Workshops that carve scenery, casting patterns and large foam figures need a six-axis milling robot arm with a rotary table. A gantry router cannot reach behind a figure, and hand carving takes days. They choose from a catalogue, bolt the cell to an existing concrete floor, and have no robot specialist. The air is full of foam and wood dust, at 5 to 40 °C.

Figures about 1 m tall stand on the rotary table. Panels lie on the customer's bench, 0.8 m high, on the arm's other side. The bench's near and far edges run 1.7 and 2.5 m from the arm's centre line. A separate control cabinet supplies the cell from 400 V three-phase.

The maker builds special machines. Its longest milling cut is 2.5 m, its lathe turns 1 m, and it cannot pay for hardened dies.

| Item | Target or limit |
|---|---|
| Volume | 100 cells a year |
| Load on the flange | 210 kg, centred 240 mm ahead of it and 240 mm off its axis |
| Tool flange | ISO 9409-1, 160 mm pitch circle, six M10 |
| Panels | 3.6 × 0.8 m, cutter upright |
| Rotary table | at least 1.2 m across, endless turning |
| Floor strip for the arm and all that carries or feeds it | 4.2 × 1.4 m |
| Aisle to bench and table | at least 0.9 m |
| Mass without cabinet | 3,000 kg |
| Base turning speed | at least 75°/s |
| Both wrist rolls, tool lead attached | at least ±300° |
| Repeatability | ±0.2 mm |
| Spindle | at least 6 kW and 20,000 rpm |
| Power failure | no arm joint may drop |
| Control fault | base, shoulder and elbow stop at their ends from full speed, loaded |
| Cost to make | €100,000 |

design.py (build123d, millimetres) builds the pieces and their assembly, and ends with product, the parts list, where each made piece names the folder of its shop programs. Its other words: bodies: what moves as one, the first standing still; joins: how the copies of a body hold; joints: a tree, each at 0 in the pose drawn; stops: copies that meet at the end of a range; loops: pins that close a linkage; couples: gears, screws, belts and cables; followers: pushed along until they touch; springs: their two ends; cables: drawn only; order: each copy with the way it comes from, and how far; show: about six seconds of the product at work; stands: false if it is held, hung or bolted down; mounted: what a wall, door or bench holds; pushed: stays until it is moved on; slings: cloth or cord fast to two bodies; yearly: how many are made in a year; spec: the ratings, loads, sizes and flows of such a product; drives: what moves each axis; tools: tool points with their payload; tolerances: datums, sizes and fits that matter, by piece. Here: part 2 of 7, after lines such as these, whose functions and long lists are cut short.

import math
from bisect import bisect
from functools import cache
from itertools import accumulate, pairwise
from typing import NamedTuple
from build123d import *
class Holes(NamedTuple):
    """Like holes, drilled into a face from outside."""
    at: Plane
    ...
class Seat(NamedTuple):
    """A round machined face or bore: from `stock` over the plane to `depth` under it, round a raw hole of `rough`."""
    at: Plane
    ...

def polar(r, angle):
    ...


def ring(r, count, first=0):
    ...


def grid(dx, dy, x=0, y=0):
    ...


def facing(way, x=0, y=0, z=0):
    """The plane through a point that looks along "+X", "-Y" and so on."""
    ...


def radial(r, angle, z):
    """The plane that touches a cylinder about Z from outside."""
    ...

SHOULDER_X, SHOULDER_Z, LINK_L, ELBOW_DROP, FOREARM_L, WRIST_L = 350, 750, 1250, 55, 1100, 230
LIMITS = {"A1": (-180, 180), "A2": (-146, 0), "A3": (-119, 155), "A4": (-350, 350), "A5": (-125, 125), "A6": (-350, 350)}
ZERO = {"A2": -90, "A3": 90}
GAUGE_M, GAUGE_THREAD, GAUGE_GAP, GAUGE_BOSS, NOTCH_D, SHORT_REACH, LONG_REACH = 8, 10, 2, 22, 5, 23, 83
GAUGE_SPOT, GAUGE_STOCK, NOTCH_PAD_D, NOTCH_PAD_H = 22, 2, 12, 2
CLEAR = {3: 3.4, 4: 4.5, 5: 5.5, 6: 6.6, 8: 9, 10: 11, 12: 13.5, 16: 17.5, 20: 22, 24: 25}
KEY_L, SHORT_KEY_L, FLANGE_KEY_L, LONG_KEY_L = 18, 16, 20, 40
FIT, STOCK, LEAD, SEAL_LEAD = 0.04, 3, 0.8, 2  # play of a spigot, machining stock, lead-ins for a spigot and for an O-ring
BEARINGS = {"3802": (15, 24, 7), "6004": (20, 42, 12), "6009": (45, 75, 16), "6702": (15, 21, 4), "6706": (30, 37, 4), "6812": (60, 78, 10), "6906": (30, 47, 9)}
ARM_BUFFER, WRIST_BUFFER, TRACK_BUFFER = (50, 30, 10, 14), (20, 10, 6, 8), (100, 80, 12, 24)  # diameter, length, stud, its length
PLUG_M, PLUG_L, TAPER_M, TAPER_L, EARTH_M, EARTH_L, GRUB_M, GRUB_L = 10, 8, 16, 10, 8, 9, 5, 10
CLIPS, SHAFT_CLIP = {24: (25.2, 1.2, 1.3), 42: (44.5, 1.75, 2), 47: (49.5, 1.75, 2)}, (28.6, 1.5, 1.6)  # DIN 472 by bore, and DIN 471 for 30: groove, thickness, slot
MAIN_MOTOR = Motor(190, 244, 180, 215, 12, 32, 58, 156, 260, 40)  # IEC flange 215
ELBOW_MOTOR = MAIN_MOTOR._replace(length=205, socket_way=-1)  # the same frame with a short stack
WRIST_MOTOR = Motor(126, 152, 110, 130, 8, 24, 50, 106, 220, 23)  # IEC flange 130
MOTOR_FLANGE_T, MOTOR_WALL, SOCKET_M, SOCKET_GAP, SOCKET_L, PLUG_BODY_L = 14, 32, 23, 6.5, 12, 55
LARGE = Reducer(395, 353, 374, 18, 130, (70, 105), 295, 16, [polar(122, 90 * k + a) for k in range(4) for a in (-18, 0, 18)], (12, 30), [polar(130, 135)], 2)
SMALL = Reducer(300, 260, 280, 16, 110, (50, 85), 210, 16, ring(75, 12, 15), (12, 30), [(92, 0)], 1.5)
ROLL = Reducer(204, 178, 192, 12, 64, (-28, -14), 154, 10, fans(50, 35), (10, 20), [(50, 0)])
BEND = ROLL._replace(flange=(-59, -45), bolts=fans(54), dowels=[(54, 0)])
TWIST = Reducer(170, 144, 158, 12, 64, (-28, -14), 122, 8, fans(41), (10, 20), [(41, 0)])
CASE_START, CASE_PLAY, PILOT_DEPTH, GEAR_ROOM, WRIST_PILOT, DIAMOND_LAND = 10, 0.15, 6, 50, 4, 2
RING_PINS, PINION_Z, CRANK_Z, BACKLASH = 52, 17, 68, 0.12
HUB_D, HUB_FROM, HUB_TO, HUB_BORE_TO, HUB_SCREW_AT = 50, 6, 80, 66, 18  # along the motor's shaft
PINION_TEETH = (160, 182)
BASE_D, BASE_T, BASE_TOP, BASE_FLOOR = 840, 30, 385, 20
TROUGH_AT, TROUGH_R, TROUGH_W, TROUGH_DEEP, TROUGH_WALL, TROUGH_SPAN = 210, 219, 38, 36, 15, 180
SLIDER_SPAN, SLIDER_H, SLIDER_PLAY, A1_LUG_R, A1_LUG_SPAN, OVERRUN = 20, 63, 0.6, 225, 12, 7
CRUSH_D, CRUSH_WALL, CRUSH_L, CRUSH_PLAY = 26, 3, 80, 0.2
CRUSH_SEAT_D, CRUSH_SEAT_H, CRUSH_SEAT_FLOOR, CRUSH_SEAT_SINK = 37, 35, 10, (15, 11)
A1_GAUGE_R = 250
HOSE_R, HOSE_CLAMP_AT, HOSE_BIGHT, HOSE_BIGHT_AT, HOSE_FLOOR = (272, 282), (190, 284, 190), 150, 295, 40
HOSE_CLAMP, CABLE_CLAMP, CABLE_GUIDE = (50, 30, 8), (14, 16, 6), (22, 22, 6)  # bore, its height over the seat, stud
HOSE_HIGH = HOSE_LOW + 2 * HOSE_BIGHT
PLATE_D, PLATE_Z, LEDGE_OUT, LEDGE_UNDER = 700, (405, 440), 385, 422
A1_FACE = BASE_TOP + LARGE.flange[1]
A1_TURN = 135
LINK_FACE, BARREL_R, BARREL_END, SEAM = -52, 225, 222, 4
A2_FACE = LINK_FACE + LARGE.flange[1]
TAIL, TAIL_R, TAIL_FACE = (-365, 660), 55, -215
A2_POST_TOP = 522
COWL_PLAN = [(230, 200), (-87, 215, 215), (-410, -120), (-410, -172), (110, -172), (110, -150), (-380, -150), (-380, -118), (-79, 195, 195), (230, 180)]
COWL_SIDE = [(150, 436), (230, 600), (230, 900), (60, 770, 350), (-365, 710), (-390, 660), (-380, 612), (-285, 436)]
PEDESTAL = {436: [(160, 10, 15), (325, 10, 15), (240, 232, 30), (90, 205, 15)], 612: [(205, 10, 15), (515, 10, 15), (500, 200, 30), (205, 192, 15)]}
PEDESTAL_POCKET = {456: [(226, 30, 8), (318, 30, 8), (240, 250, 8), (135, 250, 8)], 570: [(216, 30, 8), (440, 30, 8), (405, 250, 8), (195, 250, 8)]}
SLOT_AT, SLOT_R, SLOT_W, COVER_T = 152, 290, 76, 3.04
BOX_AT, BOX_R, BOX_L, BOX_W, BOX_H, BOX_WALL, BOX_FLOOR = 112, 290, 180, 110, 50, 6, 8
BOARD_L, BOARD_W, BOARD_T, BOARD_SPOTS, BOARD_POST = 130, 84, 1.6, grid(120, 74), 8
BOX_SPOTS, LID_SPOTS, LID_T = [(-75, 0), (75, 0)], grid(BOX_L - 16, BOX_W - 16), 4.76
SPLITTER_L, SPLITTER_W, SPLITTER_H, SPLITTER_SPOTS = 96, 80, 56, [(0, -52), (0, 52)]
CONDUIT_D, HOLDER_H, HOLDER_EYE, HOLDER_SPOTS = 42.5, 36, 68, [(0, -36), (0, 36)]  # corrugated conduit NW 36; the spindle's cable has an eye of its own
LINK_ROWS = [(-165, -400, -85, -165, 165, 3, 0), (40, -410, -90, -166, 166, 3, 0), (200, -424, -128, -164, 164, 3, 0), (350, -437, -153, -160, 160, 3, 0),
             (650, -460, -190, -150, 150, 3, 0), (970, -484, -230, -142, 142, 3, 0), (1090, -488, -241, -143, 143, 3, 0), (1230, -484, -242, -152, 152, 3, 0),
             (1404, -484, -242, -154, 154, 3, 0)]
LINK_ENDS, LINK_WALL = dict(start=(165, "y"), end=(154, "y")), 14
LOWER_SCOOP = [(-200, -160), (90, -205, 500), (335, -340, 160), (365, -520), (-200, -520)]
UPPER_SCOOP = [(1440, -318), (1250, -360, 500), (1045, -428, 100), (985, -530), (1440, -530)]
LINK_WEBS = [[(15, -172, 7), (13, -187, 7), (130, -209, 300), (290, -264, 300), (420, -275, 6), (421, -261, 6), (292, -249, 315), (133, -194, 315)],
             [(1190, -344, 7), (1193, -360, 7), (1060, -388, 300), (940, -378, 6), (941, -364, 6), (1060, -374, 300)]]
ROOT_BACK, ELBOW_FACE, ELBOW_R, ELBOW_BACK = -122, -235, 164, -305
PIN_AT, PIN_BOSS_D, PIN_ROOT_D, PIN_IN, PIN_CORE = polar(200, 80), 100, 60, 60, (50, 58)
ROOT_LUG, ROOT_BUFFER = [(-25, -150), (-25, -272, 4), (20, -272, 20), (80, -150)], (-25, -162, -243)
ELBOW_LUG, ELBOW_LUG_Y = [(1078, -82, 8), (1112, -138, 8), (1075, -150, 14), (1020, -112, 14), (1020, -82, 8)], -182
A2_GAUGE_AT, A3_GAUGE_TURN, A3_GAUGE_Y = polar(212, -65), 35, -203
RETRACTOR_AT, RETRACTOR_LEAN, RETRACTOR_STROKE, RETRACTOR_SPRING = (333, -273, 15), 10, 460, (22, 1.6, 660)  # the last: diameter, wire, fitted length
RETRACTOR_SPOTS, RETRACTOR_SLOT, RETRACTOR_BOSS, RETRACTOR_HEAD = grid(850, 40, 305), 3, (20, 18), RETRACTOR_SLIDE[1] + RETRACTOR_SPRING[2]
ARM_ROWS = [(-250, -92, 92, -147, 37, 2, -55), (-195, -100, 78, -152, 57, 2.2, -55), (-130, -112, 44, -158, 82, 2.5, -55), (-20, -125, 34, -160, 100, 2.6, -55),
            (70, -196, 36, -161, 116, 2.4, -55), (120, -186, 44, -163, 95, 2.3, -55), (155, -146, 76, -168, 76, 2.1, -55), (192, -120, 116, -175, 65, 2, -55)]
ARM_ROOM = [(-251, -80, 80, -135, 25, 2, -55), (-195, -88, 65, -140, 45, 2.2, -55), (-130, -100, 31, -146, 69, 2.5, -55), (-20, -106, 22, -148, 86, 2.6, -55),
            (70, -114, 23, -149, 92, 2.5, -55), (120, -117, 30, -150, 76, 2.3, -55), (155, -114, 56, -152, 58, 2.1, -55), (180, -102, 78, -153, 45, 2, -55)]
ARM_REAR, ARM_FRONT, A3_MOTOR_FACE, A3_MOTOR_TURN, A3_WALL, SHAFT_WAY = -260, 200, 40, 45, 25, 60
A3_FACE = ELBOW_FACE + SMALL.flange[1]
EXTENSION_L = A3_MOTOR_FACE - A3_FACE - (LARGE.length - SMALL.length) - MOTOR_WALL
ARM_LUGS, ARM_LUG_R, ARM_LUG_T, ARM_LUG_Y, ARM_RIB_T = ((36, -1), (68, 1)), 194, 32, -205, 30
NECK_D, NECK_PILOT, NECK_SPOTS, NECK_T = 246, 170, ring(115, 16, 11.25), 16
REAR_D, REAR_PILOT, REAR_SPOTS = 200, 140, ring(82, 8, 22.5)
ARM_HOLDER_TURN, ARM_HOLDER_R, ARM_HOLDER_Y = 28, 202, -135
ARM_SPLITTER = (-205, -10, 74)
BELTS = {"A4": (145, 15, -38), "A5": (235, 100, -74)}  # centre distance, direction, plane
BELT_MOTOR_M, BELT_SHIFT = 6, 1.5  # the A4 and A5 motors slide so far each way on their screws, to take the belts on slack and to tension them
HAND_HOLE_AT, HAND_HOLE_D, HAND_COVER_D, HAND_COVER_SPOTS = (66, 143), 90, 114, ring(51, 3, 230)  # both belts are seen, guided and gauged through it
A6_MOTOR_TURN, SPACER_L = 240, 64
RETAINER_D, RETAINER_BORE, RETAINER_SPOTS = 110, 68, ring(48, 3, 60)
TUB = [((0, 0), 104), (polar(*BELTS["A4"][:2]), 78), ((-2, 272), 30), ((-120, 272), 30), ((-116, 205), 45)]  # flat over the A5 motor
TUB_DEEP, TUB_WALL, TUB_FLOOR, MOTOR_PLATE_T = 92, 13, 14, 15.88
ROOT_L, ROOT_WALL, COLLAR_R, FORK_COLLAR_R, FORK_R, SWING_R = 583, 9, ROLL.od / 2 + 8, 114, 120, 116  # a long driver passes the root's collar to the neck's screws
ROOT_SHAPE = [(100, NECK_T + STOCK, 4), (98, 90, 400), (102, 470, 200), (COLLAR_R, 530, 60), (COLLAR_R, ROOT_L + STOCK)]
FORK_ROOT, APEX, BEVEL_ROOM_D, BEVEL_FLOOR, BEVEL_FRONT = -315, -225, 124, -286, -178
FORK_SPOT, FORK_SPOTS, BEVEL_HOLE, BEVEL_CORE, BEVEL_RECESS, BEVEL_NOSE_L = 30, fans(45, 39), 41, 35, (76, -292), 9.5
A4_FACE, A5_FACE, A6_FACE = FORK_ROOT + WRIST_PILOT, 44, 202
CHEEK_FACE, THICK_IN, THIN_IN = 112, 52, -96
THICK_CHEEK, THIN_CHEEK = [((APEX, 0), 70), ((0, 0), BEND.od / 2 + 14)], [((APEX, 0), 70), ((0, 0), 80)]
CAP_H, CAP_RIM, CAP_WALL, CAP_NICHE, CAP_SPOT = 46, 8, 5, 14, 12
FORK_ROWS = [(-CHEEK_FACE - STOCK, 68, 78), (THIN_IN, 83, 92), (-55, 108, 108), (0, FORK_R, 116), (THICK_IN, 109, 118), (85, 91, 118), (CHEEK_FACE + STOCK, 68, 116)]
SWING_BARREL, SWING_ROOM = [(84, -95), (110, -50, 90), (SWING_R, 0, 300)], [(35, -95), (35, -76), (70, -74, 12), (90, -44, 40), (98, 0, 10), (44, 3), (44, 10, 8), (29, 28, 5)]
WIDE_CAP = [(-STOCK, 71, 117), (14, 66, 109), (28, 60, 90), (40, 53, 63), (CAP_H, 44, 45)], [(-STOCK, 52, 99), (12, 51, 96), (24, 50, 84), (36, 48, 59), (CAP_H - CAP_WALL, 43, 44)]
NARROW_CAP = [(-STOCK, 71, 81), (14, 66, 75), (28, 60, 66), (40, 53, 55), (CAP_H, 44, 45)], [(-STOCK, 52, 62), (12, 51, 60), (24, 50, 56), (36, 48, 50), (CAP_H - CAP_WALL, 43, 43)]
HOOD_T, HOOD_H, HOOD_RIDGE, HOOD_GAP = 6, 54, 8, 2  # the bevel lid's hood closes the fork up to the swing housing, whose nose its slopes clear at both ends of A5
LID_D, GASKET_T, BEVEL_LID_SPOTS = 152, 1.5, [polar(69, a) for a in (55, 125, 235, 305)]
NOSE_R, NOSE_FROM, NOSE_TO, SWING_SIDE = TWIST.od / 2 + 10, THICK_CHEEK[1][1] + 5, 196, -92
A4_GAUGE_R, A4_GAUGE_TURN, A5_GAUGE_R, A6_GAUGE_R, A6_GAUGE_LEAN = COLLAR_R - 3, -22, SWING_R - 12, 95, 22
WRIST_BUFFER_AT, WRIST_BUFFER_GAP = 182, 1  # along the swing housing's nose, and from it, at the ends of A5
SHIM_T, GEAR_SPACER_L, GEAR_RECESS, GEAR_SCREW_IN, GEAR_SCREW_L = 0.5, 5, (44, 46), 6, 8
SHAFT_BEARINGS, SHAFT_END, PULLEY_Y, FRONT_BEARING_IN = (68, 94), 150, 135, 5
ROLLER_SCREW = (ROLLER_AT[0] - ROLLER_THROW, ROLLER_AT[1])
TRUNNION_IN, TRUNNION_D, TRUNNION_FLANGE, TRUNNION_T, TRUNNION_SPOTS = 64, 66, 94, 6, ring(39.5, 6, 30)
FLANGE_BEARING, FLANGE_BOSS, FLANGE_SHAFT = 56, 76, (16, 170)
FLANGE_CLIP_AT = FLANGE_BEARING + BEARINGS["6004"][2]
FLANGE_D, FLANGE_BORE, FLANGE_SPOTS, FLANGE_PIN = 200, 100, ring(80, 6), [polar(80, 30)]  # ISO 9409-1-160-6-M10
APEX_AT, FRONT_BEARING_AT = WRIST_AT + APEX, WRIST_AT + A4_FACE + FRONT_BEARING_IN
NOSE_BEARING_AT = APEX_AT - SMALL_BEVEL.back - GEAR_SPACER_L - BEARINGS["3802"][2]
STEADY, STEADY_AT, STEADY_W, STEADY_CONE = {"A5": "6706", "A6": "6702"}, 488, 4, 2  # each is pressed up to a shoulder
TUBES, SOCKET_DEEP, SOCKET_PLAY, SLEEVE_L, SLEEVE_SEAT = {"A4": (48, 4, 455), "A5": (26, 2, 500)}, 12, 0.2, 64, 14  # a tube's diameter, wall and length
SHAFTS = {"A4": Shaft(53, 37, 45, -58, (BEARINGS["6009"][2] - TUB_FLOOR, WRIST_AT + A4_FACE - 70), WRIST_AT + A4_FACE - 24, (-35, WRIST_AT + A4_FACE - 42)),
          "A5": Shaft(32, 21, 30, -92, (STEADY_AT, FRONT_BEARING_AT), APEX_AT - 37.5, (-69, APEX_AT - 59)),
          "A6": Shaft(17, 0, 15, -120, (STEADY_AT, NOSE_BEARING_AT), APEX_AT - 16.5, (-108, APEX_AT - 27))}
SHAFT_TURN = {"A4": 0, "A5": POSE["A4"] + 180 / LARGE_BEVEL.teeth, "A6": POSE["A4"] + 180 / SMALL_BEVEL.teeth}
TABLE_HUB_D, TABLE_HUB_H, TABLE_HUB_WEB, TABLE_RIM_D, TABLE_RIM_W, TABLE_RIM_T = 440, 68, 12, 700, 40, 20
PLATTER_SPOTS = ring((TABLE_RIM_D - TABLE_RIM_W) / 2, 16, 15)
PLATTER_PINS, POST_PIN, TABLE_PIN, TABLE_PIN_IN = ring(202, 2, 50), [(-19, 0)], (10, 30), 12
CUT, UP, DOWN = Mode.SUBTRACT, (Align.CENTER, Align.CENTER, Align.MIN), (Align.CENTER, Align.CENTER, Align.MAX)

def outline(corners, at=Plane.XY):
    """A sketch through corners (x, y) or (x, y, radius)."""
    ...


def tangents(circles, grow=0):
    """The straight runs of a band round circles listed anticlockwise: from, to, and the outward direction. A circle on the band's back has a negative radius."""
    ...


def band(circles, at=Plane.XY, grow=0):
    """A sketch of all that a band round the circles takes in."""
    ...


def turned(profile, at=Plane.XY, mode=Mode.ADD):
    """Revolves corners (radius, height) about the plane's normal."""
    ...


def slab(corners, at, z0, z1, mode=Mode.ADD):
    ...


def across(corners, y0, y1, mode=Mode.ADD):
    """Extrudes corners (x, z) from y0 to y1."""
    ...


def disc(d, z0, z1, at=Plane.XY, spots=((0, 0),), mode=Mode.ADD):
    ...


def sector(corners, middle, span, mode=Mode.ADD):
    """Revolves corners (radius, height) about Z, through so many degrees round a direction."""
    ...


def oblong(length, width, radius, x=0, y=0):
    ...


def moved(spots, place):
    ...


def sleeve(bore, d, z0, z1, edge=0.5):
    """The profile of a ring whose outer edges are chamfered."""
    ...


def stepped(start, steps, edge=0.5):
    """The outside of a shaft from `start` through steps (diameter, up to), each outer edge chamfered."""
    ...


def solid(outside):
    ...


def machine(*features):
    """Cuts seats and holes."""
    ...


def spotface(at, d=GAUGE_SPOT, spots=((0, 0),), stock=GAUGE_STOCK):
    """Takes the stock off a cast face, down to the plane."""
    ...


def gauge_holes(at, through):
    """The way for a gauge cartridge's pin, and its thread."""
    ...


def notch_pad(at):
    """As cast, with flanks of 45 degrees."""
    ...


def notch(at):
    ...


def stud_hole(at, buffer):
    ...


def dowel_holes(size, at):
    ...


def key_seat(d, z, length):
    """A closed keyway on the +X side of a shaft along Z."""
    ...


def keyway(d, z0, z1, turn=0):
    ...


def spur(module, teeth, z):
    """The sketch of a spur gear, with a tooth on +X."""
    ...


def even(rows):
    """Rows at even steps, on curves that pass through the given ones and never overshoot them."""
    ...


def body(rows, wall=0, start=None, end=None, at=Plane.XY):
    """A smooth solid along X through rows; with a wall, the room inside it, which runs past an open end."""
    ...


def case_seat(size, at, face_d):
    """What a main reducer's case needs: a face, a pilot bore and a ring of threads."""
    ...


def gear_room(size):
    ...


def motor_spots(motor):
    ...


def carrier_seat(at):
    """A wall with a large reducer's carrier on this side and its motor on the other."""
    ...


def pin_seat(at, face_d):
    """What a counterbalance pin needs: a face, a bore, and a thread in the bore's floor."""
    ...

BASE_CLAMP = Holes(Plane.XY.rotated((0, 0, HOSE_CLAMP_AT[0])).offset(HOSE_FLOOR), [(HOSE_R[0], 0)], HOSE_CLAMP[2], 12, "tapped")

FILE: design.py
CRUSH_SOCKET = Seat(facing("+X", CRUSH_SEAT_D / 2, 0, CRUSH_SEAT_H / 2), CRUSH_D + CRUSH_PLAY, CRUSH_SEAT_D / 2 - CRUSH_SEAT_FLOOR)
CRUSH_SEAT_HOLE = Holes(Plane.XY.offset(CRUSH_SEAT_H), [(0, 0)], CLEAR[8], CRUSH_SEAT_H, sink=CRUSH_SEAT_SINK)


def make_buffer_seat():
    with BuildPart() as seat:
        disc(CRUSH_SEAT_D, 0, CRUSH_SEAT_H)
        machine(CRUSH_SOCKET, CRUSH_SEAT_HOLE)
    return seat.part


SHOULDER = facing("+Y", SHOULDER_X, 0, SHOULDER_Z)
A1_SEAT = Plane((0, 0, A1_FACE), x_dir=(*polar(1, A1_TURN), 0), z_dir=(0, 0, -1))
A2_SEAT = Plane((SHOULDER_X, A2_FACE, SHOULDER_Z), x_dir=(-1, 0, 0), z_dir=(0, -1, 0))
SLOT = Rot(0, 0, SLOT_AT) * Pos(SLOT_R + 22, 0, PLATE_Z[1])
BOX = Rot(0, 0, BOX_AT) * Pos(BOX_R, 0, PLATE_Z[1]) * Rot(0, 0, 90)
COLUMN_HOLDER = Pos(-20, -325, PLATE_Z[1])
TAIL_SEAT = facing("-Y", TAIL[0], TAIL_FACE, TAIL[1])
A1_GAUGE = facing("+Z", *polar(A1_GAUGE_R, TROUGH_AT + 90), BASE_TOP + LONG_REACH)
A2_PAD = Plane(Pos(SHOULDER_X, 0, SHOULDER_Z) * Rot(0, ZERO["A2"], 0) * facing("-Y", A2_GAUGE_AT[0], LINK_FACE + SEAM - NOTCH_PAD_H, A2_GAUGE_AT[1]).location)
COLUMN_CLAMPS = [BASE_CLAMP._replace(at=Plane(Rot(0, 0, turn) * facing("-Z", HOSE_R[1], 0, HOSE_HIGH + HOSE_CLAMP[1]).location), spots=[(0, 0)]) for turn in HOSE_CLAMP_AT[1:]]


@cache
def column_casting():
    under, top = PLATE_Z
    roof, wall = A1_FACE + MOTOR_WALL + STOCK, A2_FACE + MOTOR_WALL + STOCK
    with BuildPart() as column:
        # pedestal under the barrel, then the plate with its dome and side ledges
        loft([outline(corners, Plane.XY.offset(z)) for z, corners in PEDESTAL.items()])
        loft([outline(corners, Plane.XY.offset(z)) for z, corners in PEDESTAL_POCKET.items()], mode=CUT)
        turned([(0, under + 10), (320, under + 10, 4), (324, under), (PLATE_D / 2 - 0.5, under), (PLATE_D / 2, LEDGE_UNDER), (PLATE_D / 2 - 0.5, top, 5), (228, top, 10), (206, roof, 25), (0, roof)])
        loft([outline(oblong(220 + 2 * g, 2 * LEDGE_OUT + 2 * g, 20), Plane.XY.offset(z)) for z, g in ((LEDGE_UNDER, 0.4), (top, 0))])
        # the cowl round the A1 motor runs back to the counterbalance's boss
        with BuildPart(mode=Mode.PRIVATE) as cowl:
            slab(COWL_PLAN, Plane.XY, under, 950)
            draft(cowl.faces().filter_by(Plane.XY, reverse=True), Plane.XY.offset(TAIL[1]), 1)
            across(COWL_SIDE, -200, 250, Mode.INTERSECT)
            across([(120, 436), (40, 540, 200), (-300, 730), (120, 950)], -200, -100, CUT)
        add(cowl.part)
        turned([(0, TAIL_FACE - STOCK), (TAIL_R - 5, TAIL_FACE - STOCK + 1), (TAIL_R, -175), (TAIL_R, -86, 12), (0, -85)], facing("+Y", TAIL[0], 0, TAIL[1]))
        # shoulder barrel with a bead over its pedestal and a flatter one above, gussets and the A2 stop
        turned(solid([(BARREL_R - 2, LINK_FACE + SEAM, 3), (BARREL_R + 2, 60, 900), (BARREL_R - 5, BARREL_END, 26)]), SHOULDER)
        turned(solid([(5, -30), (13, -10, 30), (13, 170, 30), (5, 200)]), Plane(Pos(SHOULDER_X, 0, SHOULDER_Z) * Rot(0, 42, 0) * facing("+Y", BARREL_R - 8).location))
        turned(solid([(5, 0), (12, 25, 30), (10, 165, 30), (3, 190)]), Plane(Pos(SHOULDER_X, 0, SHOULDER_Z) * Rot(0, -48, 0) * facing("+Y", BARREL_R - 8).location))
        slab([(-100, top - 2), (20, top - 2), (20, 540), (-30, 540)], Plane.YZ, 296, 316)
        across([(300, top - 2), (338, top - 2), (478, 566), (470, 580)], 56, 76)
        across([(202, top - 2), (292, top - 2), (290, A2_POST_TOP, 4), (206, A2_POST_TOP)], -190, -134)
        notch_pad(A2_PAD)
        # rooms for the reducers and the A2 motor
        turned(solid([(207, under - 1), (203, 445, 30), (186, A1_FACE - PILOT_DEPTH, 5)]), mode=CUT)
        turned(solid([(205, LINK_FACE - 1), (202, A2_FACE - PILOT_DEPTH, 10)]), SHOULDER, CUT)
        turned(solid([(205, wall, 14), (202, 180, 40), (184, 208), (184, BARREL_END + 20)]), SHOULDER, CUT)
        for seat in (A1_SEAT, A2_SEAT):
            disc(MAIN_MOTOR.spigot - 2 * STOCK, -MOTOR_WALL - STOCK - 1, PILOT_DEPTH + 1, seat, mode=CUT)
        disc(PIN_CORE[0], -PIN_CORE[1], STOCK + 1, TAIL_SEAT, mode=CUT)
        # the A1 stop's lug and the hose's bosses under the plate, and the gauge's boss on it
        sector([(A1_LUG_R - 16, BASE_TOP + 3), (A1_LUG_R + 19, BASE_TOP + 3), (A1_LUG_R + 20, top - 2), (A1_LUG_R - 17, top - 2)], TROUGH_AT - 90, A1_LUG_SPAN)
        for clamp in COLUMN_CLAMPS:
            turned(solid([(12, clamp.at.origin.Z - top + 2), (10, 0)]), clamp.at)
        turned(solid([(GAUGE_BOSS / 2 + 2, top - 2 - A1_GAUGE.origin.Z), (GAUGE_BOSS / 2 - 0.5, GAUGE_STOCK)]), A1_GAUGE)
        # the harness slides into this slot from the rim
        slab(oblong(150, SLOT_W, 24, 45), Plane(SLOT * Pos(-22, 0)), -40, 1, CUT)
    return column.part


COLUMN_A1, COLUMN_A2 = carrier_seat(A1_SEAT), carrier_seat(A2_SEAT)
COLUMN_BACKS = [Seat(at.offset(-MOTOR_WALL), 279, 10, MAIN_MOTOR.spigot) for at in (A1_SEAT, A2_SEAT)]
COLUMN_TAIL = pin_seat(TAIL_SEAT, 2 * TAIL_R)
COLUMN_SMALL_HOLES = Holes(Plane.XY.offset(PLATE_Z[1]), moved(SPLITTER_SPOTS, SLOT) + moved(BOX_SPOTS, BOX) + moved(HOLDER_SPOTS, COLUMN_HOLDER), 6,
                           PLATE_Z[1] - PLATE_Z[0], "tapped through")
COLUMN_BUFFER = stud_hole(facing("+Z", 231, -162, A2_POST_TOP), ARM_BUFFER)
COLUMN_GAUGE = gauge_holes(A1_GAUGE, A1_GAUGE.origin.Z - PLATE_Z[0])
COLUMN_SPOTFACES, COLUMN_NOTCH = [spotface(A1_GAUGE), spotface(A2_PAD)], notch(A2_PAD)


def make_column():
    with BuildPart() as column:
        add(column_casting())
        machine(*COLUMN_A1, *COLUMN_A2, *COLUMN_BACKS, *COLUMN_TAIL, COLUMN_SMALL_HOLES, COLUMN_BUFFER, *COLUMN_SPOTFACES, *COLUMN_GAUGE, COLUMN_NOTCH, *COLUMN_CLAMPS)
    return column.part


ROOT_SEAT, ELBOW_SEAT = facing("+Y", 0, LINK_FACE), facing("+Y", LINK_L, ELBOW_FACE)
PIN_SEAT = facing("-Y", PIN_AT[0], TAIL_FACE, PIN_AT[1])
A2_GAUGE = facing("-Y", A2_GAUGE_AT[0], A2_PAD.origin.Y - LONG_REACH, A2_GAUGE_AT[1])
A3_NOTCH = Rot(0, -A3_GAUGE_TURN, 0) * facing("-X", -ELBOW_R - 1 - NOTCH_PAD_H, A3_GAUGE_Y).location
A3_GAUGE = Plane(Pos(LINK_L, 0) * A3_NOTCH).offset(LONG_REACH)
LINK_RETRACTOR = Holes(Plane(Pos(*RETRACTOR_AT) * Rot(0, 0, -RETRACTOR_LEAN) * facing("-Y").location), RETRACTOR_SPOTS, 6, 15, "tapped")


@cache
def link_casting():
    with BuildPart() as link:
        add(body(LINK_ROWS, **LINK_ENDS))
        with BuildPart(mode=CUT):
            add(body(LINK_ROWS, LINK_WALL, **LINK_ENDS))
            for web in LINK_WEBS:
                slab(web, Plane.XY, -200, 200, CUT)
        for scoop in (LOWER_SCOOP, UPPER_SCOOP):
            slab(scoop, Plane.XY, -200, 200, CUT)
        # joint discs, the counterbalance's boss, the stop lugs, and the bosses of the gauges and the retractor
        turned(solid([(BARREL_R - 2, ROOT_BACK - LINK_FACE, 10), (BARREL_R - 2, STOCK)]), ROOT_SEAT)
        turned(solid([(ELBOW_R - 4, ELBOW_BACK - ELBOW_FACE, 8), (ELBOW_R, STOCK)]), ELBOW_SEAT)
        turned(solid([(PIN_BOSS_D / 2, TAIL_FACE - ROOT_BACK - 25, 8), (PIN_BOSS_D / 2 - 2, STOCK)]), PIN_SEAT)
        across([(PIN_AT[0] - 50, 152), (PIN_AT[0] + 40, 152), (PIN_AT[0] + 22, PIN_AT[1]), (PIN_AT[0] - 22, PIN_AT[1])], -188, ROOT_BACK + 12)
        across(ROOT_LUG, -188, ROOT_BACK + 12)
        across(ELBOW_LUG, -272, ELBOW_LUG_Y)
        for gauge in (A2_GAUGE, A3_GAUGE):
            turned(solid([(GAUGE_BOSS / 2 - 0.5, -26), (GAUGE_BOSS / 2 - 1.5, GAUGE_STOCK)]), gauge)
        for spot in RETRACTOR_SPOTS:
            turned(solid([(RETRACTOR_BOSS[0] / 2 + 1, -RETRACTOR_BOSS[1] - 2), (RETRACTOR_BOSS[0] / 2, 0)]), Plane(LINK_RETRACTOR.at.location * Pos(*spot)))
        disc(PIN_CORE[0], -PIN_CORE[1], STOCK + 1, PIN_SEAT, mode=CUT)
        turned(gear_room(LARGE), ROOT_SEAT, CUT)
        turned(gear_room(SMALL), ELBOW_SEAT, CUT)
    return link.part


LINK_SEATS = case_seat(LARGE, ROOT_SEAT, 2 * BARREL_R + 4) + case_seat(SMALL, ELBOW_SEAT, 2 * ELBOW_R + 4)
LINK_PIN = pin_seat(PIN_SEAT, PIN_BOSS_D + 2)
LINK_PLUGS = [Holes(facing("-Y", x, back), [(-30, -45), (-30, 45)], TAPER_M, face - GEAR_ROOM - back, "tapped through", pitch=1.5)
              for x, face, back in ((0, LINK_FACE, ROOT_BACK), (LINK_L, ELBOW_FACE, ELBOW_BACK))]  # taper plugs, which seal in their threads
LINK_BUFFER = stud_hole(facing("-X", *ROOT_BUFFER), ARM_BUFFER)
WEB_FROM, WEB_TO = (Vector(corner[:2]) for corner in LINK_WEBS[0][2:4])
LINK_CLAMP = Holes(Plane((WEB_FROM + WEB_TO) / 2, x_dir=(0, 0, 1), z_dir=(WEB_TO - WEB_FROM).rotate(Axis.Z, -90)), [(60, 0)], CABLE_CLAMP[2], 17, "tapped through")
LINK_SPOTFACES, LINK_GAUGES = [spotface(A2_GAUGE), spotface(A3_GAUGE)], gauge_holes(A2_GAUGE, LINK_FACE - A2_GAUGE.origin.Y) + gauge_holes(A3_GAUGE, 64)


def make_link():
    with BuildPart() as link:
        add(link_casting())
        machine(*LINK_SEATS, *LINK_PIN, *LINK_PLUGS, LINK_BUFFER, LINK_CLAMP, LINK_RETRACTOR, *LINK_SPOTFACES, *LINK_GAUGES)
    return link.part


ELBOW, FOREARM = facing("+Y"), facing("+X", z=-ELBOW_DROP)
A3_SEAT = Plane((0, A3_FACE, 0), x_dir=(-1, 0, 0), z_dir=(0, -1, 0))
ARM_HOLDER_AT = Rot(0, -ARM_HOLDER_TURN, 0) * facing("+X", ARM_HOLDER_R, ARM_HOLDER_Y).location
A3_PAD = Plane(Rot(0, -ZERO["A3"], 0) * A3_NOTCH)


@cache
def arm_casting():
    with BuildPart() as arm:
        add(body(ARM_ROWS))
        turned(solid([(ELBOW_R, ELBOW_FACE + SEAM, 3), (ELBOW_R + 3, -140, 200), (140, -10, 300), (133, A3_MOTOR_FACE + STOCK)]), ELBOW)
        # pads for the harness, and the two A3 stop lugs, which a rib braces against each other
        loft([outline(oblong(SPLITTER_W + g, 130 + g, 10), Plane(Pos(*ARM_SPLITTER)).offset(z)) for z, g in ((-ARM_SPLITTER[2] - ELBOW_DROP, 6), (0, 0))])
        slab(oblong(36, 96, 6), Plane(ARM_HOLDER_AT), -52, 0)
        for angle, _ in ARM_LUGS:
            slab(oblong(62, ARM_BUFFER[0], 8, ARM_LUG_R - 6, ARM_LUG_Y), Plane(Rot(0, -angle, 0)), -ARM_LUG_T / 2, ARM_LUG_T / 2)
        revolve(outline(oblong(58, ARM_RIB_T, 6, ARM_LUG_R - 8, ARM_LUG_Y), Plane(Rot(0, -ARM_LUGS[1][0], 0))), Axis.Y, ARM_LUGS[1][0] - ARM_LUGS[0][0])
        notch_pad(A3_PAD)
        add(body(ARM_ROOM), mode=CUT)
        turned(solid([(SHAFT_WAY / 2, ARM_REAR), (SHAFT_WAY / 2, ARM_FRONT - 74), (NECK_PILOT / 2 - STOCK + 0.5, ARM_FRONT - 18), (NECK_PILOT / 2 - STOCK + 0.5, ARM_FRONT)]), FOREARM, CUT)
        turned(solid([(144, A3_FACE + A3_WALL + STOCK, 10), (123, A3_MOTOR_FACE - 24, 8), (MAIN_MOTOR.spigot / 2 - STOCK, A3_MOTOR_FACE - 24),
                      (MAIN_MOTOR.spigot / 2 - STOCK, A3_MOTOR_FACE + 10)]), ELBOW, CUT)
        turned(solid([(153, ELBOW_FACE), (152, A3_FACE - PILOT_DEPTH, 8), (49, A3_FACE - PILOT_DEPTH), (49, -100)]), ELBOW, CUT)
        # end flanges
        turned([(NECK_PILOT / 2 - STOCK, ARM_FRONT - 29), (NECK_D / 2, ARM_FRONT - 26, 5), (NECK_D / 2, ARM_FRONT + STOCK), (NECK_PILOT / 2 - STOCK, ARM_FRONT + STOCK)], FOREARM)
        turned([(REAR_PILOT / 2 - STOCK, ARM_REAR - STOCK), (REAR_D / 2, ARM_REAR - STOCK), (REAR_D / 2, ARM_REAR + 26, 5), (REAR_PILOT / 2 - STOCK, ARM_REAR + 29)], FOREARM)
    return arm.part


ARM_CARRIER = [Seat(A3_SEAT.offset(PILOT_DEPTH), SMALL.carrier, PILOT_DEPTH, 96, lead=LEAD), Seat(A3_SEAT, 104, A3_WALL + STOCK + 1, 96),
               dowel_holes(SMALL, A3_SEAT), Holes(A3_SEAT, SMALL.bolts, CLEAR[16], A3_WALL + STOCK)]
ARM_BACK = Seat(A3_SEAT.offset(-A3_WALL), 180, 6, 104)
A3_MOTOR_SEAT, NECK_SEAT, REAR_SEAT = ELBOW.offset(A3_MOTOR_FACE), FOREARM.offset(ARM_FRONT), facing("-X", ARM_REAR, 0, -ELBOW_DROP)
ARM_MOTOR = [Seat(A3_MOTOR_SEAT, 270, 0, MAIN_MOTOR.spigot - 10, 10), Seat(A3_MOTOR_SEAT, MAIN_MOTOR.spigot, 25, MAIN_MOTOR.spigot - 10, lead=LEAD),
             Holes(A3_MOTOR_SEAT, moved(motor_spots(ELBOW_MOTOR), Rot(0, 0, A3_MOTOR_TURN)), 12, 26, "tapped through")]
ARM_NECK = [Seat(NECK_SEAT, NECK_D + 6, 0, NECK_PILOT - 10, STOCK + 1), Seat(NECK_SEAT, NECK_PILOT, 10, NECK_PILOT - 10, lead=LEAD), Holes(NECK_SEAT, NECK_SPOTS, 8, 20, "tapped")]
ARM_TAIL = [Seat(REAR_SEAT, REAR_D + 6, 0, REAR_PILOT - 10, STOCK + 1), Seat(REAR_SEAT, REAR_PILOT, 10, REAR_PILOT - 10, lead=LEAD), Holes(REAR_SEAT, REAR_SPOTS, 8, 18, "tapped")]
ARM_BUFFERS = [stud_hole(Plane(Rot(0, -angle, 0) * facing("+Z" if side > 0 else "-Z", ARM_LUG_R, ARM_LUG_Y, side * ARM_LUG_T / 2).location), ARM_BUFFER) for angle, side in ARM_LUGS]
ARM_SMALL_HOLES = [Holes(Plane(Pos(*ARM_SPLITTER)), SPLITTER_SPOTS, 6, 14, "tapped"), Holes(Plane(ARM_HOLDER_AT), HOLDER_SPOTS, 6, 14, "tapped"), notch(A3_PAD)]

ARM_PAD = spotface(A3_PAD)


def make_arm_housing():
    with BuildPart() as arm:
        add(arm_casting())
        machine(*ARM_CARRIER, ARM_BACK, *ARM_MOTOR, *ARM_NECK, *ARM_TAIL, *ARM_BUFFERS, ARM_PAD, *ARM_SMALL_HOLES)
    return arm.part


SPIGOT_L, TUB_PAD, REAR_SPIGOT, NECK_SPIGOT = 8, 188, REAR_PILOT - FIT, NECK_PILOT - FIT


@cache
def belt_housing_casting():
    with BuildPart() as tub:
        loft([band(TUB, Plane.XY.offset(z), grow) for z, grow in ((-TUB_DEEP - STOCK, 0), (-2, -2))])
        fillet(tub.edges().group_by(Axis.Z)[-1], 7)
        # a flat rib for the plug over the A4 pulley's set screw
        loft([outline(oblong(20 + g, 28 + g, 4, TUB_ACCESS[0].at.origin.X + 10.6), Plane.XY.offset(z)) for z, g in ((-TUB_DEEP - STOCK, 2.6), (-20, -0.4))])
        loft([band(TUB, Plane.XY.offset(z), grow - TUB_WALL) for z, grow in ((-TUB_DEEP - STOCK, 1), (-TUB_FLOOR - STOCK, -1))], mode=CUT)
        turned(solid([(TUB_PAD / 2, -3), (TUB_PAD / 2 - 0.5, STOCK), (REAR_PILOT / 2 + STOCK, STOCK), (REAR_PILOT / 2 + STOCK - 0.5, SPIGOT_L)]))
        turned(solid([(33, -TUB_FLOOR - STOCK), (32, SPIGOT_L)]), mode=CUT)
    return tub.part


TUB_INSIDE = facing("-Z", z=-TUB_FLOOR)
TUB_SPOTS = [polar(TUB[0][1] - 6, a) for a in (195, 240, 285)] + [tuple(a + (b - a) * t)[:2] for (a, b, _), ts in zip(tangents(TUB, -6), ([0.4], [0.3, 0.85], [1], [], [0.05, 0.55])) for t in ts]
TUB_BACK = [Seat(TUB_INSIDE, 179, 0, 60, STOCK + 1), Seat(TUB_INSIDE, *BEARINGS["6009"][1:], 62, lead=LEAD), Holes(TUB_INSIDE, REAR_SPOTS, CLEAR[8], TUB_FLOOR),
            Holes(facing("-Z", z=-TUB_DEEP), [(x, -y) for x, y in TUB_SPOTS], 6, 16, "tapped")]
RETAINER_HOLES = Holes(TUB_INSIDE, RETAINER_SPOTS, 5, 12, "tapped")
# A straight driver reaches each shaft pulley's set screw through a plugged hole
TUB_ACCESS = [Holes(radial(TUB[0][1] + out, SHAFT_TURN[axis] + 180, BELTS[axis][2]), [(0, 0)], TAPER_M, TUB_WALL + 2 + out, "tapped through", pitch=1.5)
              for axis, out in (("A4", 6), ("A5", 0))]


def spigot_cut(d, reach):
    """What is milled away round a spigot that stands on z = 0."""
    return [(d / 2, 0), (reach, 0), (reach, SPIGOT_L + 1), (d / 2 - LEAD - 1, SPIGOT_L + 1), (d / 2, SPIGOT_L - LEAD)]


def make_belt_housing():
    with BuildPart() as tub:
        add(belt_housing_casting())
        split(bisect_by=Plane.XY.offset(-TUB_DEEP))
        turned(spigot_cut(REAR_SPIGOT, 400), mode=CUT)
        machine(*TUB_BACK, RETAINER_HOLES, *TUB_ACCESS)
    return tub.part


WRIST_MOTORS = {**{axis: Rot(0, 0, turn) * Pos(centres, 0) for axis, (centres, turn, _) in BELTS.items()}, "A6": Rot(0, 0, A6_MOTOR_TURN)}
PLATE_TOP = Plane.XY.offset(MOTOR_PLATE_T)
MOTOR_PLATE_BORES = [Seat(Plane(at).offset(MOTOR_PLATE_T), WRIST_MOTOR.spigot + 2 * BELT_SHIFT * (axis in BELTS), MOTOR_PLATE_T + 0.5, WRIST_MOTOR.spigot - 4, lead=LEAD)
                     for axis, at in WRIST_MOTORS.items()]
MOTOR_PLATE_THREADS = [Holes(PLATE_TOP, moved(motor_spots(WRIST_MOTOR), at), BELT_MOTOR_M if axis in BELTS else WRIST_MOTOR.screw, MOTOR_PLATE_T, "tapped through")
                       for axis, at in WRIST_MOTORS.items()] + [Holes(PLATE_TOP, moved(HAND_COVER_SPOTS, Pos(*HAND_HOLE_AT)), 5, MOTOR_PLATE_T, "tapped through")]
MOTOR_PLATE_HOLES = Holes(PLATE_TOP, TUB_SPOTS, CLEAR[6], MOTOR_PLATE_T)


def make_motor_plate():
    with BuildPart() as plate:
        extrude(band(TUB), MOTOR_PLATE_T)
        disc(HAND_HOLE_D, 0, MOTOR_PLATE_T, spots=[HAND_HOLE_AT], mode=CUT)
        machine(*MOTOR_PLATE_BORES, *MOTOR_PLATE_THREADS, MOTOR_PLATE_HOLES)
    return plate.part


def wrist_case_seat(size, at, sunk, face_d, deep):
    """What a wrist reducer's case needs: a counterbore for its flange, a pilot bore and a ring of threads."""
    return [Seat(at, face_d, 0, size.body - 10, STOCK + 1), Seat(at, size.od + 3, sunk, size.body - 10),
            Seat(at.offset(-sunk), size.body, deep, size.body - 10, lead=LEAD), Holes(at.offset(-sunk), ring(size.pcd / 2, size.screws), 8, 18, "tapped")]


@cache
def wrist_root_casting():
    with BuildPart() as root:
        bore, pilot = ROLL.body / 2 - STOCK, NECK_PILOT / 2
        turned([(pilot - 10, -SPIGOT_L), (pilot + STOCK, -SPIGOT_L), (pilot + STOCK, -STOCK), (NECK_D / 2, -STOCK), (NECK_D / 2, NECK_T + STOCK), *ROOT_SHAPE,
                (bore, ROOT_L + STOCK), (bore, ROOT_L - 64), (102 - ROOT_WALL, ROOT_L - 100, 60), (98 - ROOT_WALL, 50, 60), (pilot - 10, 14)])
    return root.part


ROOT_SUNK = ROOT_L - (FOREARM_L + A4_FACE + ROLL.flange[0] - ARM_FRONT)
ROOT_NOSE = wrist_case_seat(ROLL, Plane.XY.offset(ROOT_L), ROOT_SUNK, 2 * COLLAR_R + 6, 38)
ROOT_HOLES = Holes(facing("-Z"), NECK_SPOTS, CLEAR[8], NECK_T)
ROOT_NOTCH = notch(facing("+Z", *polar(A4_GAUGE_R, A4_GAUGE_TURN - 90), ROOT_L))
ROOT_POCKETS = [Holes(radial(COLLAR_R, 15 + 30 * k, ROOT_L - 32), [(0, 0)], 10, 5, "blind") for k in range(12)]
ROOT_WASHERS = Seat(facing("-Z", z=NECK_T), NECK_D, STOCK + 1, 210)  # the ring that the screws' washers bear on
ROOT_CLAMP = Holes(Plane((-99, 0, 70), x_dir=(0, 0, 1), z_dir=(-1, 0, 0)), [(0, 0)], CABLE_CLAMP[2], ROOT_WALL + 4, "tapped through")


def make_wrist_root():
    with BuildPart() as root:
        add(wrist_root_casting())
        turned(spigot_cut(NECK_SPIGOT, NECK_D), facing("-Z"), CUT)
        turned(sleeve(ROOT_WASHERS.rough, NECK_D + 4, -ROOT_WASHERS.depth, 0), ROOT_WASHERS.at, CUT)
        machine(*ROOT_NOSE, ROOT_HOLES, *ROOT_POCKETS, ROOT_NOTCH, ROOT_CLAMP)
    return root.part


THICK_SIDE, THIN_SIDE = facing("+Y", y=CHEEK_FACE), facing("-Y", y=-CHEEK_FACE)
A4_GAUGE = facing("+X", ARM_FRONT + ROOT_L - FOREARM_L + LONG_REACH, *polar(A4_GAUGE_R, A4_GAUGE_TURN - 90))
GAUGE_RECESS = [(-12, 12, 9), (12, 12, 9), (17, -28), (-17, -28)]
A5_PAD = facing("-Y", 0, THICK_IN - NOTCH_PAD_H, -A5_GAUGE_R)
FORK_BUFFERS = [stud_hole(Plane(Rot(0, angle, 0) * facing(way, WRIST_BUFFER_AT).location).offset(-NOSE_R - WRIST_BUFFER_GAP - WRIST_BUFFER[1]), WRIST_BUFFER)
                for angle, way in zip(LIMITS["A5"], ("-Z", "+Z"))]


def wrist_body(rows, at=Plane.XY):
    """A smooth solid round the cross shafts' axis and A5, along a plane's normal."""
    return Solid.make_loft([band([((APEX, 0), rear), ((0, 0), front)], at.offset(z)).wire() for z, rear, front in even(rows)])


def niches(spots, d, floor, top):
    """Cast round screw heads, with stock on their floors."""
    with Locations(*[(x, y, floor + GAUGE_STOCK) for x, y in spots]):
        Cone(d / 2, d / 2 + 1, top - floor, align=UP, mode=CUT)


def cheek_spots(cheek):
    """Screws round a cheek's cover."""
    (rear, r0), (_, r1) = cheek
    ends = [(rear[0] + x, y) for x, y in (polar(r0 - 7, a) for a in (120, 180, 240))] + [polar(r1 - 7, a) for a in (-90, -45, 0, 45, 90)]
    return ends + [tuple(a + (b - a) * t)[:2] for a, b, _ in tangents(cheek, -7) for t in (0.3, 0.7)]


@cache
def fork_casting():
    with BuildPart() as fork:
        add(wrist_body(FORK_ROWS, facing("+Y")))
        split(bisect_by=Plane.YZ.offset(FORK_ROOT))
        disc(2 * FORK_COLLAR_R, FORK_ROOT - STOCK, APEX, Plane.YZ)
        # the gap between the cheeks, with the slit that the bevel lid's rim slides through
        edge, slit = LID_D / 2 + HOOD_GAP + 1, BEVEL_FRONT + GASKET_T + HOOD_T + 2 * HOOD_GAP
        slab([(BEVEL_FRONT, -edge), (-118, -edge), (-98, THIN_IN), (150, THIN_IN), (150, THICK_IN), (slit, THICK_IN), (slit, edge, 3), (BEVEL_FRONT, edge)], Plane.XY, -130, 130, CUT)
        # flats for the A5 buffers, the recess of the A4 gauge, and the pad of the A5 notch
        for buffer in FORK_BUFFERS:
            slab(grid(100, WRIST_BUFFER[0] + 6), buffer.at, 0, WRIST_BUFFER[1], CUT)
        slab(GAUGE_RECESS, A4_GAUGE, GAUGE_STOCK, 60, CUT)
        notch_pad(A5_PAD)
        # room for the swing housing at both ends of its range
        for angle in LIMITS["A5"]:
            with BuildPart(mode=CUT):
                turned(solid([(NOSE_R + 4, 40), (NOSE_R + 4, NOSE_TO - 6), (FLANGE_D / 2 + 3, NOSE_TO), (FLANGE_D / 2 + 3, WRIST_L + 30)]), Plane(Rot(0, angle, 0) * Rot(angle, 0, 0) * Plane.YZ.location))
                disc(2 * NOSE_FROM - 3, -CHEEK_FACE, CHEEK_FACE, facing("+Y"), mode=CUT)
        revolve(outline([(NOSE_FROM - 2, THICK_IN - 5), (150, THICK_IN - 5), (150, NOSE_R + 2.5), (NOSE_FROM - 2, NOSE_R + 2.5)], Plane(Rot(0, LIMITS["A5"][0], 0))), Axis.Y, 2 * LIMITS["A5"][1], mode=CUT)
        # the bevel gears' room
        recess_d, recess = BEVEL_RECESS
        turned(solid([(BEVEL_CORE / 2, FORK_ROOT - STOCK), (BEVEL_CORE / 2, recess), (recess_d / 2, recess, 3), (recess_d / 2, BEVEL_FLOOR + STOCK),
                      (BEVEL_ROOM_D / 2, BEVEL_FLOOR + STOCK), (BEVEL_ROOM_D / 2, BEVEL_FRONT)]), Plane.YZ, CUT)
        disc(BEND.body - 2 * STOCK, -70, 10, THICK_SIDE, mode=CUT)
    return fork.part


FORK_SEAT = facing("-X", FORK_ROOT)
FORK_TAIL = [Seat(FORK_SEAT, 2 * FORK_COLLAR_R + 6, 0, BEVEL_CORE - 4, STOCK + 1), Seat(FORK_SEAT, ROLL.carrier, WRIST_PILOT, BEVEL_CORE - 4, lead=LEAD),
             Seat(FORK_SEAT.offset(-WRIST_PILOT), BEARINGS["6906"][1], BEARINGS["6906"][2] + FRONT_BEARING_IN, BEVEL_CORE - 2, lead=LEAD),
             Seat(FORK_SEAT.offset(-WRIST_PILOT), BEVEL_HOLE, BEVEL_RECESS[1] + 2 - A4_FACE, BEVEL_CORE - 2),
             Holes(FORK_SEAT.offset(-WRIST_PILOT), ROLL.bolts, CLEAR[10], BEVEL_FLOOR - A4_FACE), dowel_holes(ROLL, FORK_SEAT.offset(-WRIST_PILOT))]
FORK_LID_HOLES = Holes(facing("+X", BEVEL_FRONT), BEVEL_LID_SPOTS, 5, 12, "tapped")
FORK_SPOTFACES = [spotface(facing("+X", BEVEL_FLOOR), FORK_SPOT, FORK_SPOTS, STOCK), spotface(A4_GAUGE, 18)]
FORK_PAD, FORK_GAUGE = spotface(A5_PAD), [*gauge_holes(A4_GAUGE, A4_GAUGE.origin.X - FORK_ROOT), notch(A5_PAD)]
FORK_PLUG = Holes(facing("+Z", -236, 0, FORK_R), [(0, 0)], PLUG_M, FORK_R - BEVEL_ROOM_D / 2 + 1, "tapped through", (20, 7))
CROSS_SEATS = [side.shift_origin((APEX, side.origin.Y, 0)) for side in (THICK_SIDE, THIN_SIDE)]
CLIP_AT = SHAFT_BEARINGS[1] + BEARINGS["6004"][2]
FORK_GROOVES = [Seat(at.offset(CLIPS[bore][2] - deep), CLIPS[bore][0], CLIPS[bore][2], bore)
                for at, deep, bore in (*((cross, CHEEK_FACE - CLIP_AT, 42) for cross in CROSS_SEATS), (FORK_SEAT, WRIST_PILOT + FRONT_BEARING_IN, 47))]


def cheek_features(side, cross, cheek):
    return [Holes(cross, [(0, 0)], 25, CHEEK_FACE - 58), Seat(cross, 34, CHEEK_FACE - SHAFT_BEARINGS[0] + 2, 25), Seat(cross, BEARINGS["6004"][1], CHEEK_FACE - SHAFT_BEARINGS[0], 34, lead=LEAD),
            Holes(side, cheek_spots(cheek) + moved([ROLLER_SCREW], Pos(APEX, 0)), 6, 11, "tapped")]


FORK_THICK = wrist_case_seat(BEND, THICK_SIDE, CHEEK_FACE - A5_FACE + BEND.flange[1], 0, 38)[1:] + cheek_features(THICK_SIDE, CROSS_SEATS[0], THICK_CHEEK)
FORK_THIN = [Seat(THIN_SIDE, TRUNNION_D, CHEEK_FACE + THIN_IN + 1, lead=LEAD), Holes(THIN_SIDE, TRUNNION_SPOTS, 5, CHEEK_FACE + THIN_IN, "tapped through"),
             *cheek_features(THIN_SIDE, CROSS_SEATS[1], THIN_CHEEK)]


def make_wrist_fork():
    with BuildPart() as fork:
        add(fork_casting())
        for side in (THICK_SIDE, THIN_SIDE):
            split(bisect_by=side, keep=Keep.BOTTOM)
        machine(*FORK_TAIL, *FORK_SPOTFACES, FORK_LID_HOLES, FORK_PLUG, *FORK_THICK, *FORK_THIN, *FORK_GROOVES, FORK_PAD, *FORK_GAUGE, *FORK_BUFFERS)
    return fork.part


SWING_SEAT, SWING_BACK = facing("+Y", y=A5_FACE + WRIST_PILOT), facing("-Y", y=SWING_SIDE)
A5_GAUGE = A5_PAD.offset(SHORT_REACH)
A6_GAUGE = Plane(Pos(A6_FACE - WRIST_PILOT, -A6_GAUGE_R) * Rot(0, 0, A6_GAUGE_LEAN) * facing("-X").location).offset(SHORT_REACH)


@cache
def swing_casting():
    side = A5_FACE + WRIST_PILOT + STOCK
    with BuildPart() as swing:
        turned(solid([*SWING_BARREL, (SWING_R, side + 5)]), facing("+Y"))
        turned(solid([(86, 0), (NOSE_R, 88, 60), (NOSE_R, NOSE_TO + STOCK)]), Plane.YZ)
        # the A5 gauge's recess, and the A6 gauge's ear
        slab(GAUGE_RECESS, A5_GAUGE, GAUGE_STOCK, 130, CUT)
        slab([(16, -GAUGE_BOSS), (-10, -9, 8), (-10, 9, 8), (16, GAUGE_BOSS)], A6_GAUGE, -17, GAUGE_STOCK)
        disc(2 * NOSE_FROM, side, 120, facing("+Y"), mode=CUT)
        # the barrel's room leaves a boss for the flange shaft, and a wall behind the recess
        with BuildPart(mode=CUT):
            turned(solid(SWING_ROOM), facing("+Y"))
            turned(solid([(30, 45, 4), (45, 70), (48, SWING_R)]), Plane.YZ, CUT)
            slab([(-19, 23, 12), (19, 23, 12), (32, -10), (-32, -10)], A5_GAUGE, 0, 130, CUT)
        turned(solid([(17, 0), (17, FLANGE_BOSS), (34, FLANGE_BOSS, 5), (34, 118), (TWIST.body / 2 - STOCK, 134), (TWIST.body / 2 - STOCK, NOSE_TO + STOCK)]), Plane.YZ, CUT)
    return swing.part


SWING_DRIVEN = [Seat(SWING_SEAT, 2 * NOSE_FROM - 2, 0, stock=STOCK + 1), Seat(SWING_SEAT, BEND.carrier, WRIST_PILOT, lead=LEAD),
                Holes(SWING_SEAT.offset(-WRIST_PILOT), BEND.bolts, 10, 31, "tapped"), dowel_holes(BEND, SWING_SEAT.offset(-WRIST_PILOT))]
SWING_IDLE = [Seat(SWING_BACK, 2 * NOSE_R + 4, 0, 66, STOCK + 1), Seat(SWING_BACK, BEARINGS["6812"][1], BEARINGS["6812"][2], 68, lead=LEAD)]
SWING_NOSE = [*wrist_case_seat(TWIST, facing("+X", NOSE_TO), NOSE_TO - A6_FACE - TWIST.flange[0], 2 * NOSE_R + 6, 38),
              Seat(facing("+X", FLANGE_BOSS), BEARINGS["6004"][1], FLANGE_BOSS - FLANGE_BEARING, 32, lead=LEAD)]
SWING_GROOVE = Seat(facing("+X", FLANGE_CLIP_AT + CLIPS[42][2]), *CLIPS[42][::2], BEARINGS["6004"][1])
SWING_PLUG = Holes(facing("+Z", 28, -54, 108), [(0, 0)], PLUG_M, 36, "tapped through", (22, 16))
SWING_SPOTFACES = [spotface(at, 17) for at in (A5_GAUGE, A6_GAUGE)]
SWING_GAUGES = [Holes(at, [(0, 0)], GAUGE_M, SHORT_REACH, "tapped through") for at in (A5_GAUGE, A6_GAUGE)]
SWING_ROW = Holes(Plane.XY.rotated((-24, 0, 0)).offset(NOSE_R), [(94 + 12 * k, 0) for k in range(5)], 6, 12, "tapped")  # for the clamps of a tool's leads


def make_swing_housing():
    with BuildPart() as swing:
        add(swing_casting())
        machine(*SWING_DRIVEN, *SWING_IDLE, *SWING_NOSE, SWING_GROOVE, SWING_PLUG, *SWING_SPOTFACES, *SWING_GAUGES, SWING_ROW)
    return swing.part


def cheek_cap_casting(cheek, rows, cored=True):
    """A dome that runs on from the cheek's skin to a crown just clear of the belt."""
    skin, room = rows
    with BuildPart() as cap:
        add(wrist_body(skin))
        if cored:
            add(wrist_body(room), mode=CUT)
        niches(cheek_spots(cheek), CAP_NICHE, CAP_RIM, CAP_H)
    return cap.part


def cheek_cap_holes(cheek):
    return Holes(facing("-Z"), cheek_spots(cheek), CLEAR[6], CAP_RIM + GAUGE_STOCK), spotface(Plane.XY.offset(CAP_RIM), CAP_SPOT, cheek_spots(cheek))


def cheek_cap(cheek, rows):
    with BuildPart() as cap:
        add(cheek_cap_casting(cheek, rows))
        split(bisect_by=Plane.XY)
        machine(*cheek_cap_holes(cheek))
    return cap.part


def make_wide_belt_cover():
    return cheek_cap(THICK_CHEEK, WIDE_CAP)


def make_narrow_belt_cover():
    return cheek_cap(THIN_CHEEK, NARROW_CAP)


@cache
def bevel_lid_casting():
    width = LID_D / 2 + THICK_IN - HOOD_GAP
    middle = (width - LID_D) / 2
    with BuildPart() as lid:
        loft([outline(oblong(LID_D + g, LID_D + g, 6), Plane.XY.offset(z)) for z, g in ((-STOCK, 0.6), (HOOD_T - 2.5, 0.2), (HOOD_T, -7))], ruled=True)
        loft([outline(oblong(width - g, high, 3, middle), Plane.XY.offset(z)) for z, g, high in ((HOOD_T - 3, 1, LID_D - 2), (HOOD_H, 4, HOOD_RIDGE))])
        loft([outline(oblong(length, high, r, -7), Plane.XY.offset(z)) for z, length, high, r in ((-STOCK, 100, 116, 44), (HOOD_H - 9, 90, 8, 3))], mode=CUT)
        niches(BEVEL_LID_SPOTS, CAP_NICHE - 1, HOOD_T, HOOD_H)
    return lid.part


BEVEL_LID_HOLES = Holes(facing("-Z"), BEVEL_LID_SPOTS, CLEAR[5], HOOD_T + GAUGE_STOCK), spotface(Plane.XY.offset(HOOD_T), CAP_SPOT - 1, BEVEL_LID_SPOTS)


def make_bevel_lid():
    with BuildPart() as lid:
        add(bevel_lid_casting())
        split(bisect_by=Plane.XY)
        machine(*BEVEL_LID_HOLES)
    return lid.part


@cache
def box_casting():
    with BuildPart() as box:
        loft([outline(oblong(BOX_L + g, BOX_W + g, 8), Plane.XY.offset(z)) for z, g in ((0, -3), (BOX_H + 2, 0))])
        loft([outline(oblong(BOX_L - 2 * BOX_WALL + g, BOX_W - 2 * BOX_WALL + g, 28), Plane.XY.offset(z)) for z, g in ((BOX_FLOOR, -3), (BOX_H + 2, 0))], mode=CUT)
        with Locations(*[(x, y, BOX_FLOOR) for x, y in BOARD_SPOTS]):
            Cone(5, 4, BOARD_POST, align=UP)
    return box.part


BOX_FIXING = Holes(Plane.XY.offset(BOX_FLOOR), BOX_SPOTS, CLEAR[6], BOX_FLOOR)
BOX_POSTS, BOX_CORNERS = Holes(Plane.XY.offset(BOX_FLOOR + BOARD_POST), BOARD_SPOTS, 3, 8, "tapped"), Holes(Plane.XY.offset(BOX_H), LID_SPOTS, 5, 13, "tapped")


def make_resolver_box():
    with BuildPart() as box:
        add(box_casting())
        split(bisect_by=Plane.XY.offset(BOX_H), keep=Keep.BOTTOM)
        machine(BOX_FIXING, BOX_POSTS, BOX_CORNERS)
    return box.part


def table_hub_casting():
    with BuildPart() as hub:
        bore, top, web = LARGE.body / 2 - STOCK, TABLE_HUB_H + STOCK, GEAR_ROOM + TABLE_HUB_WEB
        r, rim, under = TABLE_HUB_D / 2, TABLE_RIM_D / 2, TABLE_HUB_H - TABLE_RIM_T
        turned([(0, GEAR_ROOM), (bore - 2, GEAR_ROOM, 4), (bore, -STOCK), (r - 2, -STOCK), (r, under, 10), (rim + 2, under), (rim + 1, top), (rim - TABLE_RIM_W, top), (rim - TABLE_RIM_W - 4, web, 4),
                (r + 2, web, 4), (r - 2, top), (bore + 10, top), (bore + 2, web, 4), (0, web)])
    return hub.part


TABLE_HUB_UNDER = case_seat(LARGE, facing("-Z"), TABLE_HUB_D + 8)
TABLE_HUB_FACE = Plane.XY.offset(TABLE_HUB_H)
TABLE_HUB_RINGS = [Seat(TABLE_HUB_FACE, outer + 8, 0, inner - 16, STOCK + 1) for inner, outer in ((LARGE.body, TABLE_HUB_D), (TABLE_RIM_D - 2 * TABLE_RIM_W, TABLE_RIM_D))]
TABLE_HUB_HOLES = [Holes(TABLE_HUB_FACE, PLATTER_SPOTS, 12, TABLE_RIM_T, "tapped through"), Holes(TABLE_HUB_FACE, PLATTER_PINS, TABLE_PIN[0], TABLE_PIN_IN + 1, "reamed")]
TABLE_HUB_PLUGS = Holes(Plane.XY.offset(GEAR_ROOM + TABLE_HUB_WEB), ring(120, 3), TAPER_M, TABLE_HUB_WEB, "tapped through", pitch=1.5)


def make_table_hub():
    with BuildPart() as hub:
        add(table_hub_casting())
        disc(TABLE_RIM_D, -STOCK, TABLE_HUB_H + STOCK, mode=Mode.INTERSECT)
        machine(*TABLE_HUB_UNDER, *TABLE_HUB_RINGS, *TABLE_HUB_HOLES, TABLE_HUB_PLUGS)
    return hub.part


# ======== Turned and milled pieces
def motor_hub():
    """The keyed socket for a main motor's shaft."""
    r = MAIN_MOTOR.shaft / 2
    turned(solid([(r + LEAD, HUB_FROM), (r, HUB_FROM + LEAD), (r, HUB_BORE_TO)]), mode=CUT)
    keyway(MAIN_MOTOR.shaft, HUB_FROM, MAIN_MOTOR.shaft_l)
    machine(HUB_SCREW)


HUB_SCREW = Holes(radial(HUB_D / 2, 180, HUB_SCREW_AT), [(0, 0)], 8, (HUB_D - MAIN_MOTOR.shaft) / 2 + 1, "tapped through")
EXTENSION_SHAPE = stepped(HUB_FROM, [(HUB_D, HUB_TO), (40, EXTENSION_L + HUB_FROM), (MAIN_MOTOR.shaft, EXTENSION_L + MAIN_MOTOR.shaft_l)], LEAD)
MOTOR_KEY_AT = 32


def pinion_shape(module):
    return stepped(HUB_FROM, [(HUB_D, HUB_TO), (module * (PINION_Z - 3), PINION_TEETH[0]), (module * (PINION_Z + 2), PINION_TEETH[1])], LEAD)


def input_pinion(module):
    with BuildPart() as pinion:
        extrude(spur(module, PINION_Z, PINION_TEETH[0]), PINION_TEETH[1] - PINION_TEETH[0], dir=(0, 0, 1))
        disc(HUB_D + 2, 0, PINION_TEETH[0])
        turned(solid(pinion_shape(module)), mode=Mode.INTERSECT)
        motor_hub()
    return pinion.part


def make_input_pinion():
    return input_pinion(LARGE.module)


def make_elbow_pinion():
    return input_pinion(SMALL.module)


def make_pinion_extension():
    with BuildPart() as shaft:
        turned(solid(EXTENSION_SHAPE))
        motor_hub()
        extrude(key_seat(MAIN_MOTOR.shaft, EXTENSION_L + MOTOR_KEY_AT, LONG_KEY_L), 10, mode=CUT)
    return shaft.part


SHAFT_KEYS = {"A4": (KEY_L, KEY_L), "A5": (KEY_L, SHORT_KEY_L), "A6": (KEY_L, SHORT_KEY_L)}
SHAFT_END_HOLE = Holes(Plane.XY.offset(SHAFTS["A6"].end), [(0, 0)], 6, 16, "tapped")
NOSE_CLIP_AT, SHAFT_CLIP_AT = NOSE_BEARING_AT + BEARINGS["3802"][2], APEX_AT - GEAR_RECESS[1]
SHAFT_LEAD = 0.5
STEADY_MID, PASSAGE = STEADY_AT + STEADY_W / 2, 0.5  # a steady bearing passes the stub on its way in with so much room


def tube_ends(axis, side):
    """Where the rear (-1) or the front tube (1) ends in the sleeve, and in its stub."""
    near = STEADY_MID + side * (SLEEVE_L / 2 - SOCKET_DEEP)
    return near, near + side * TUBES[axis][2]
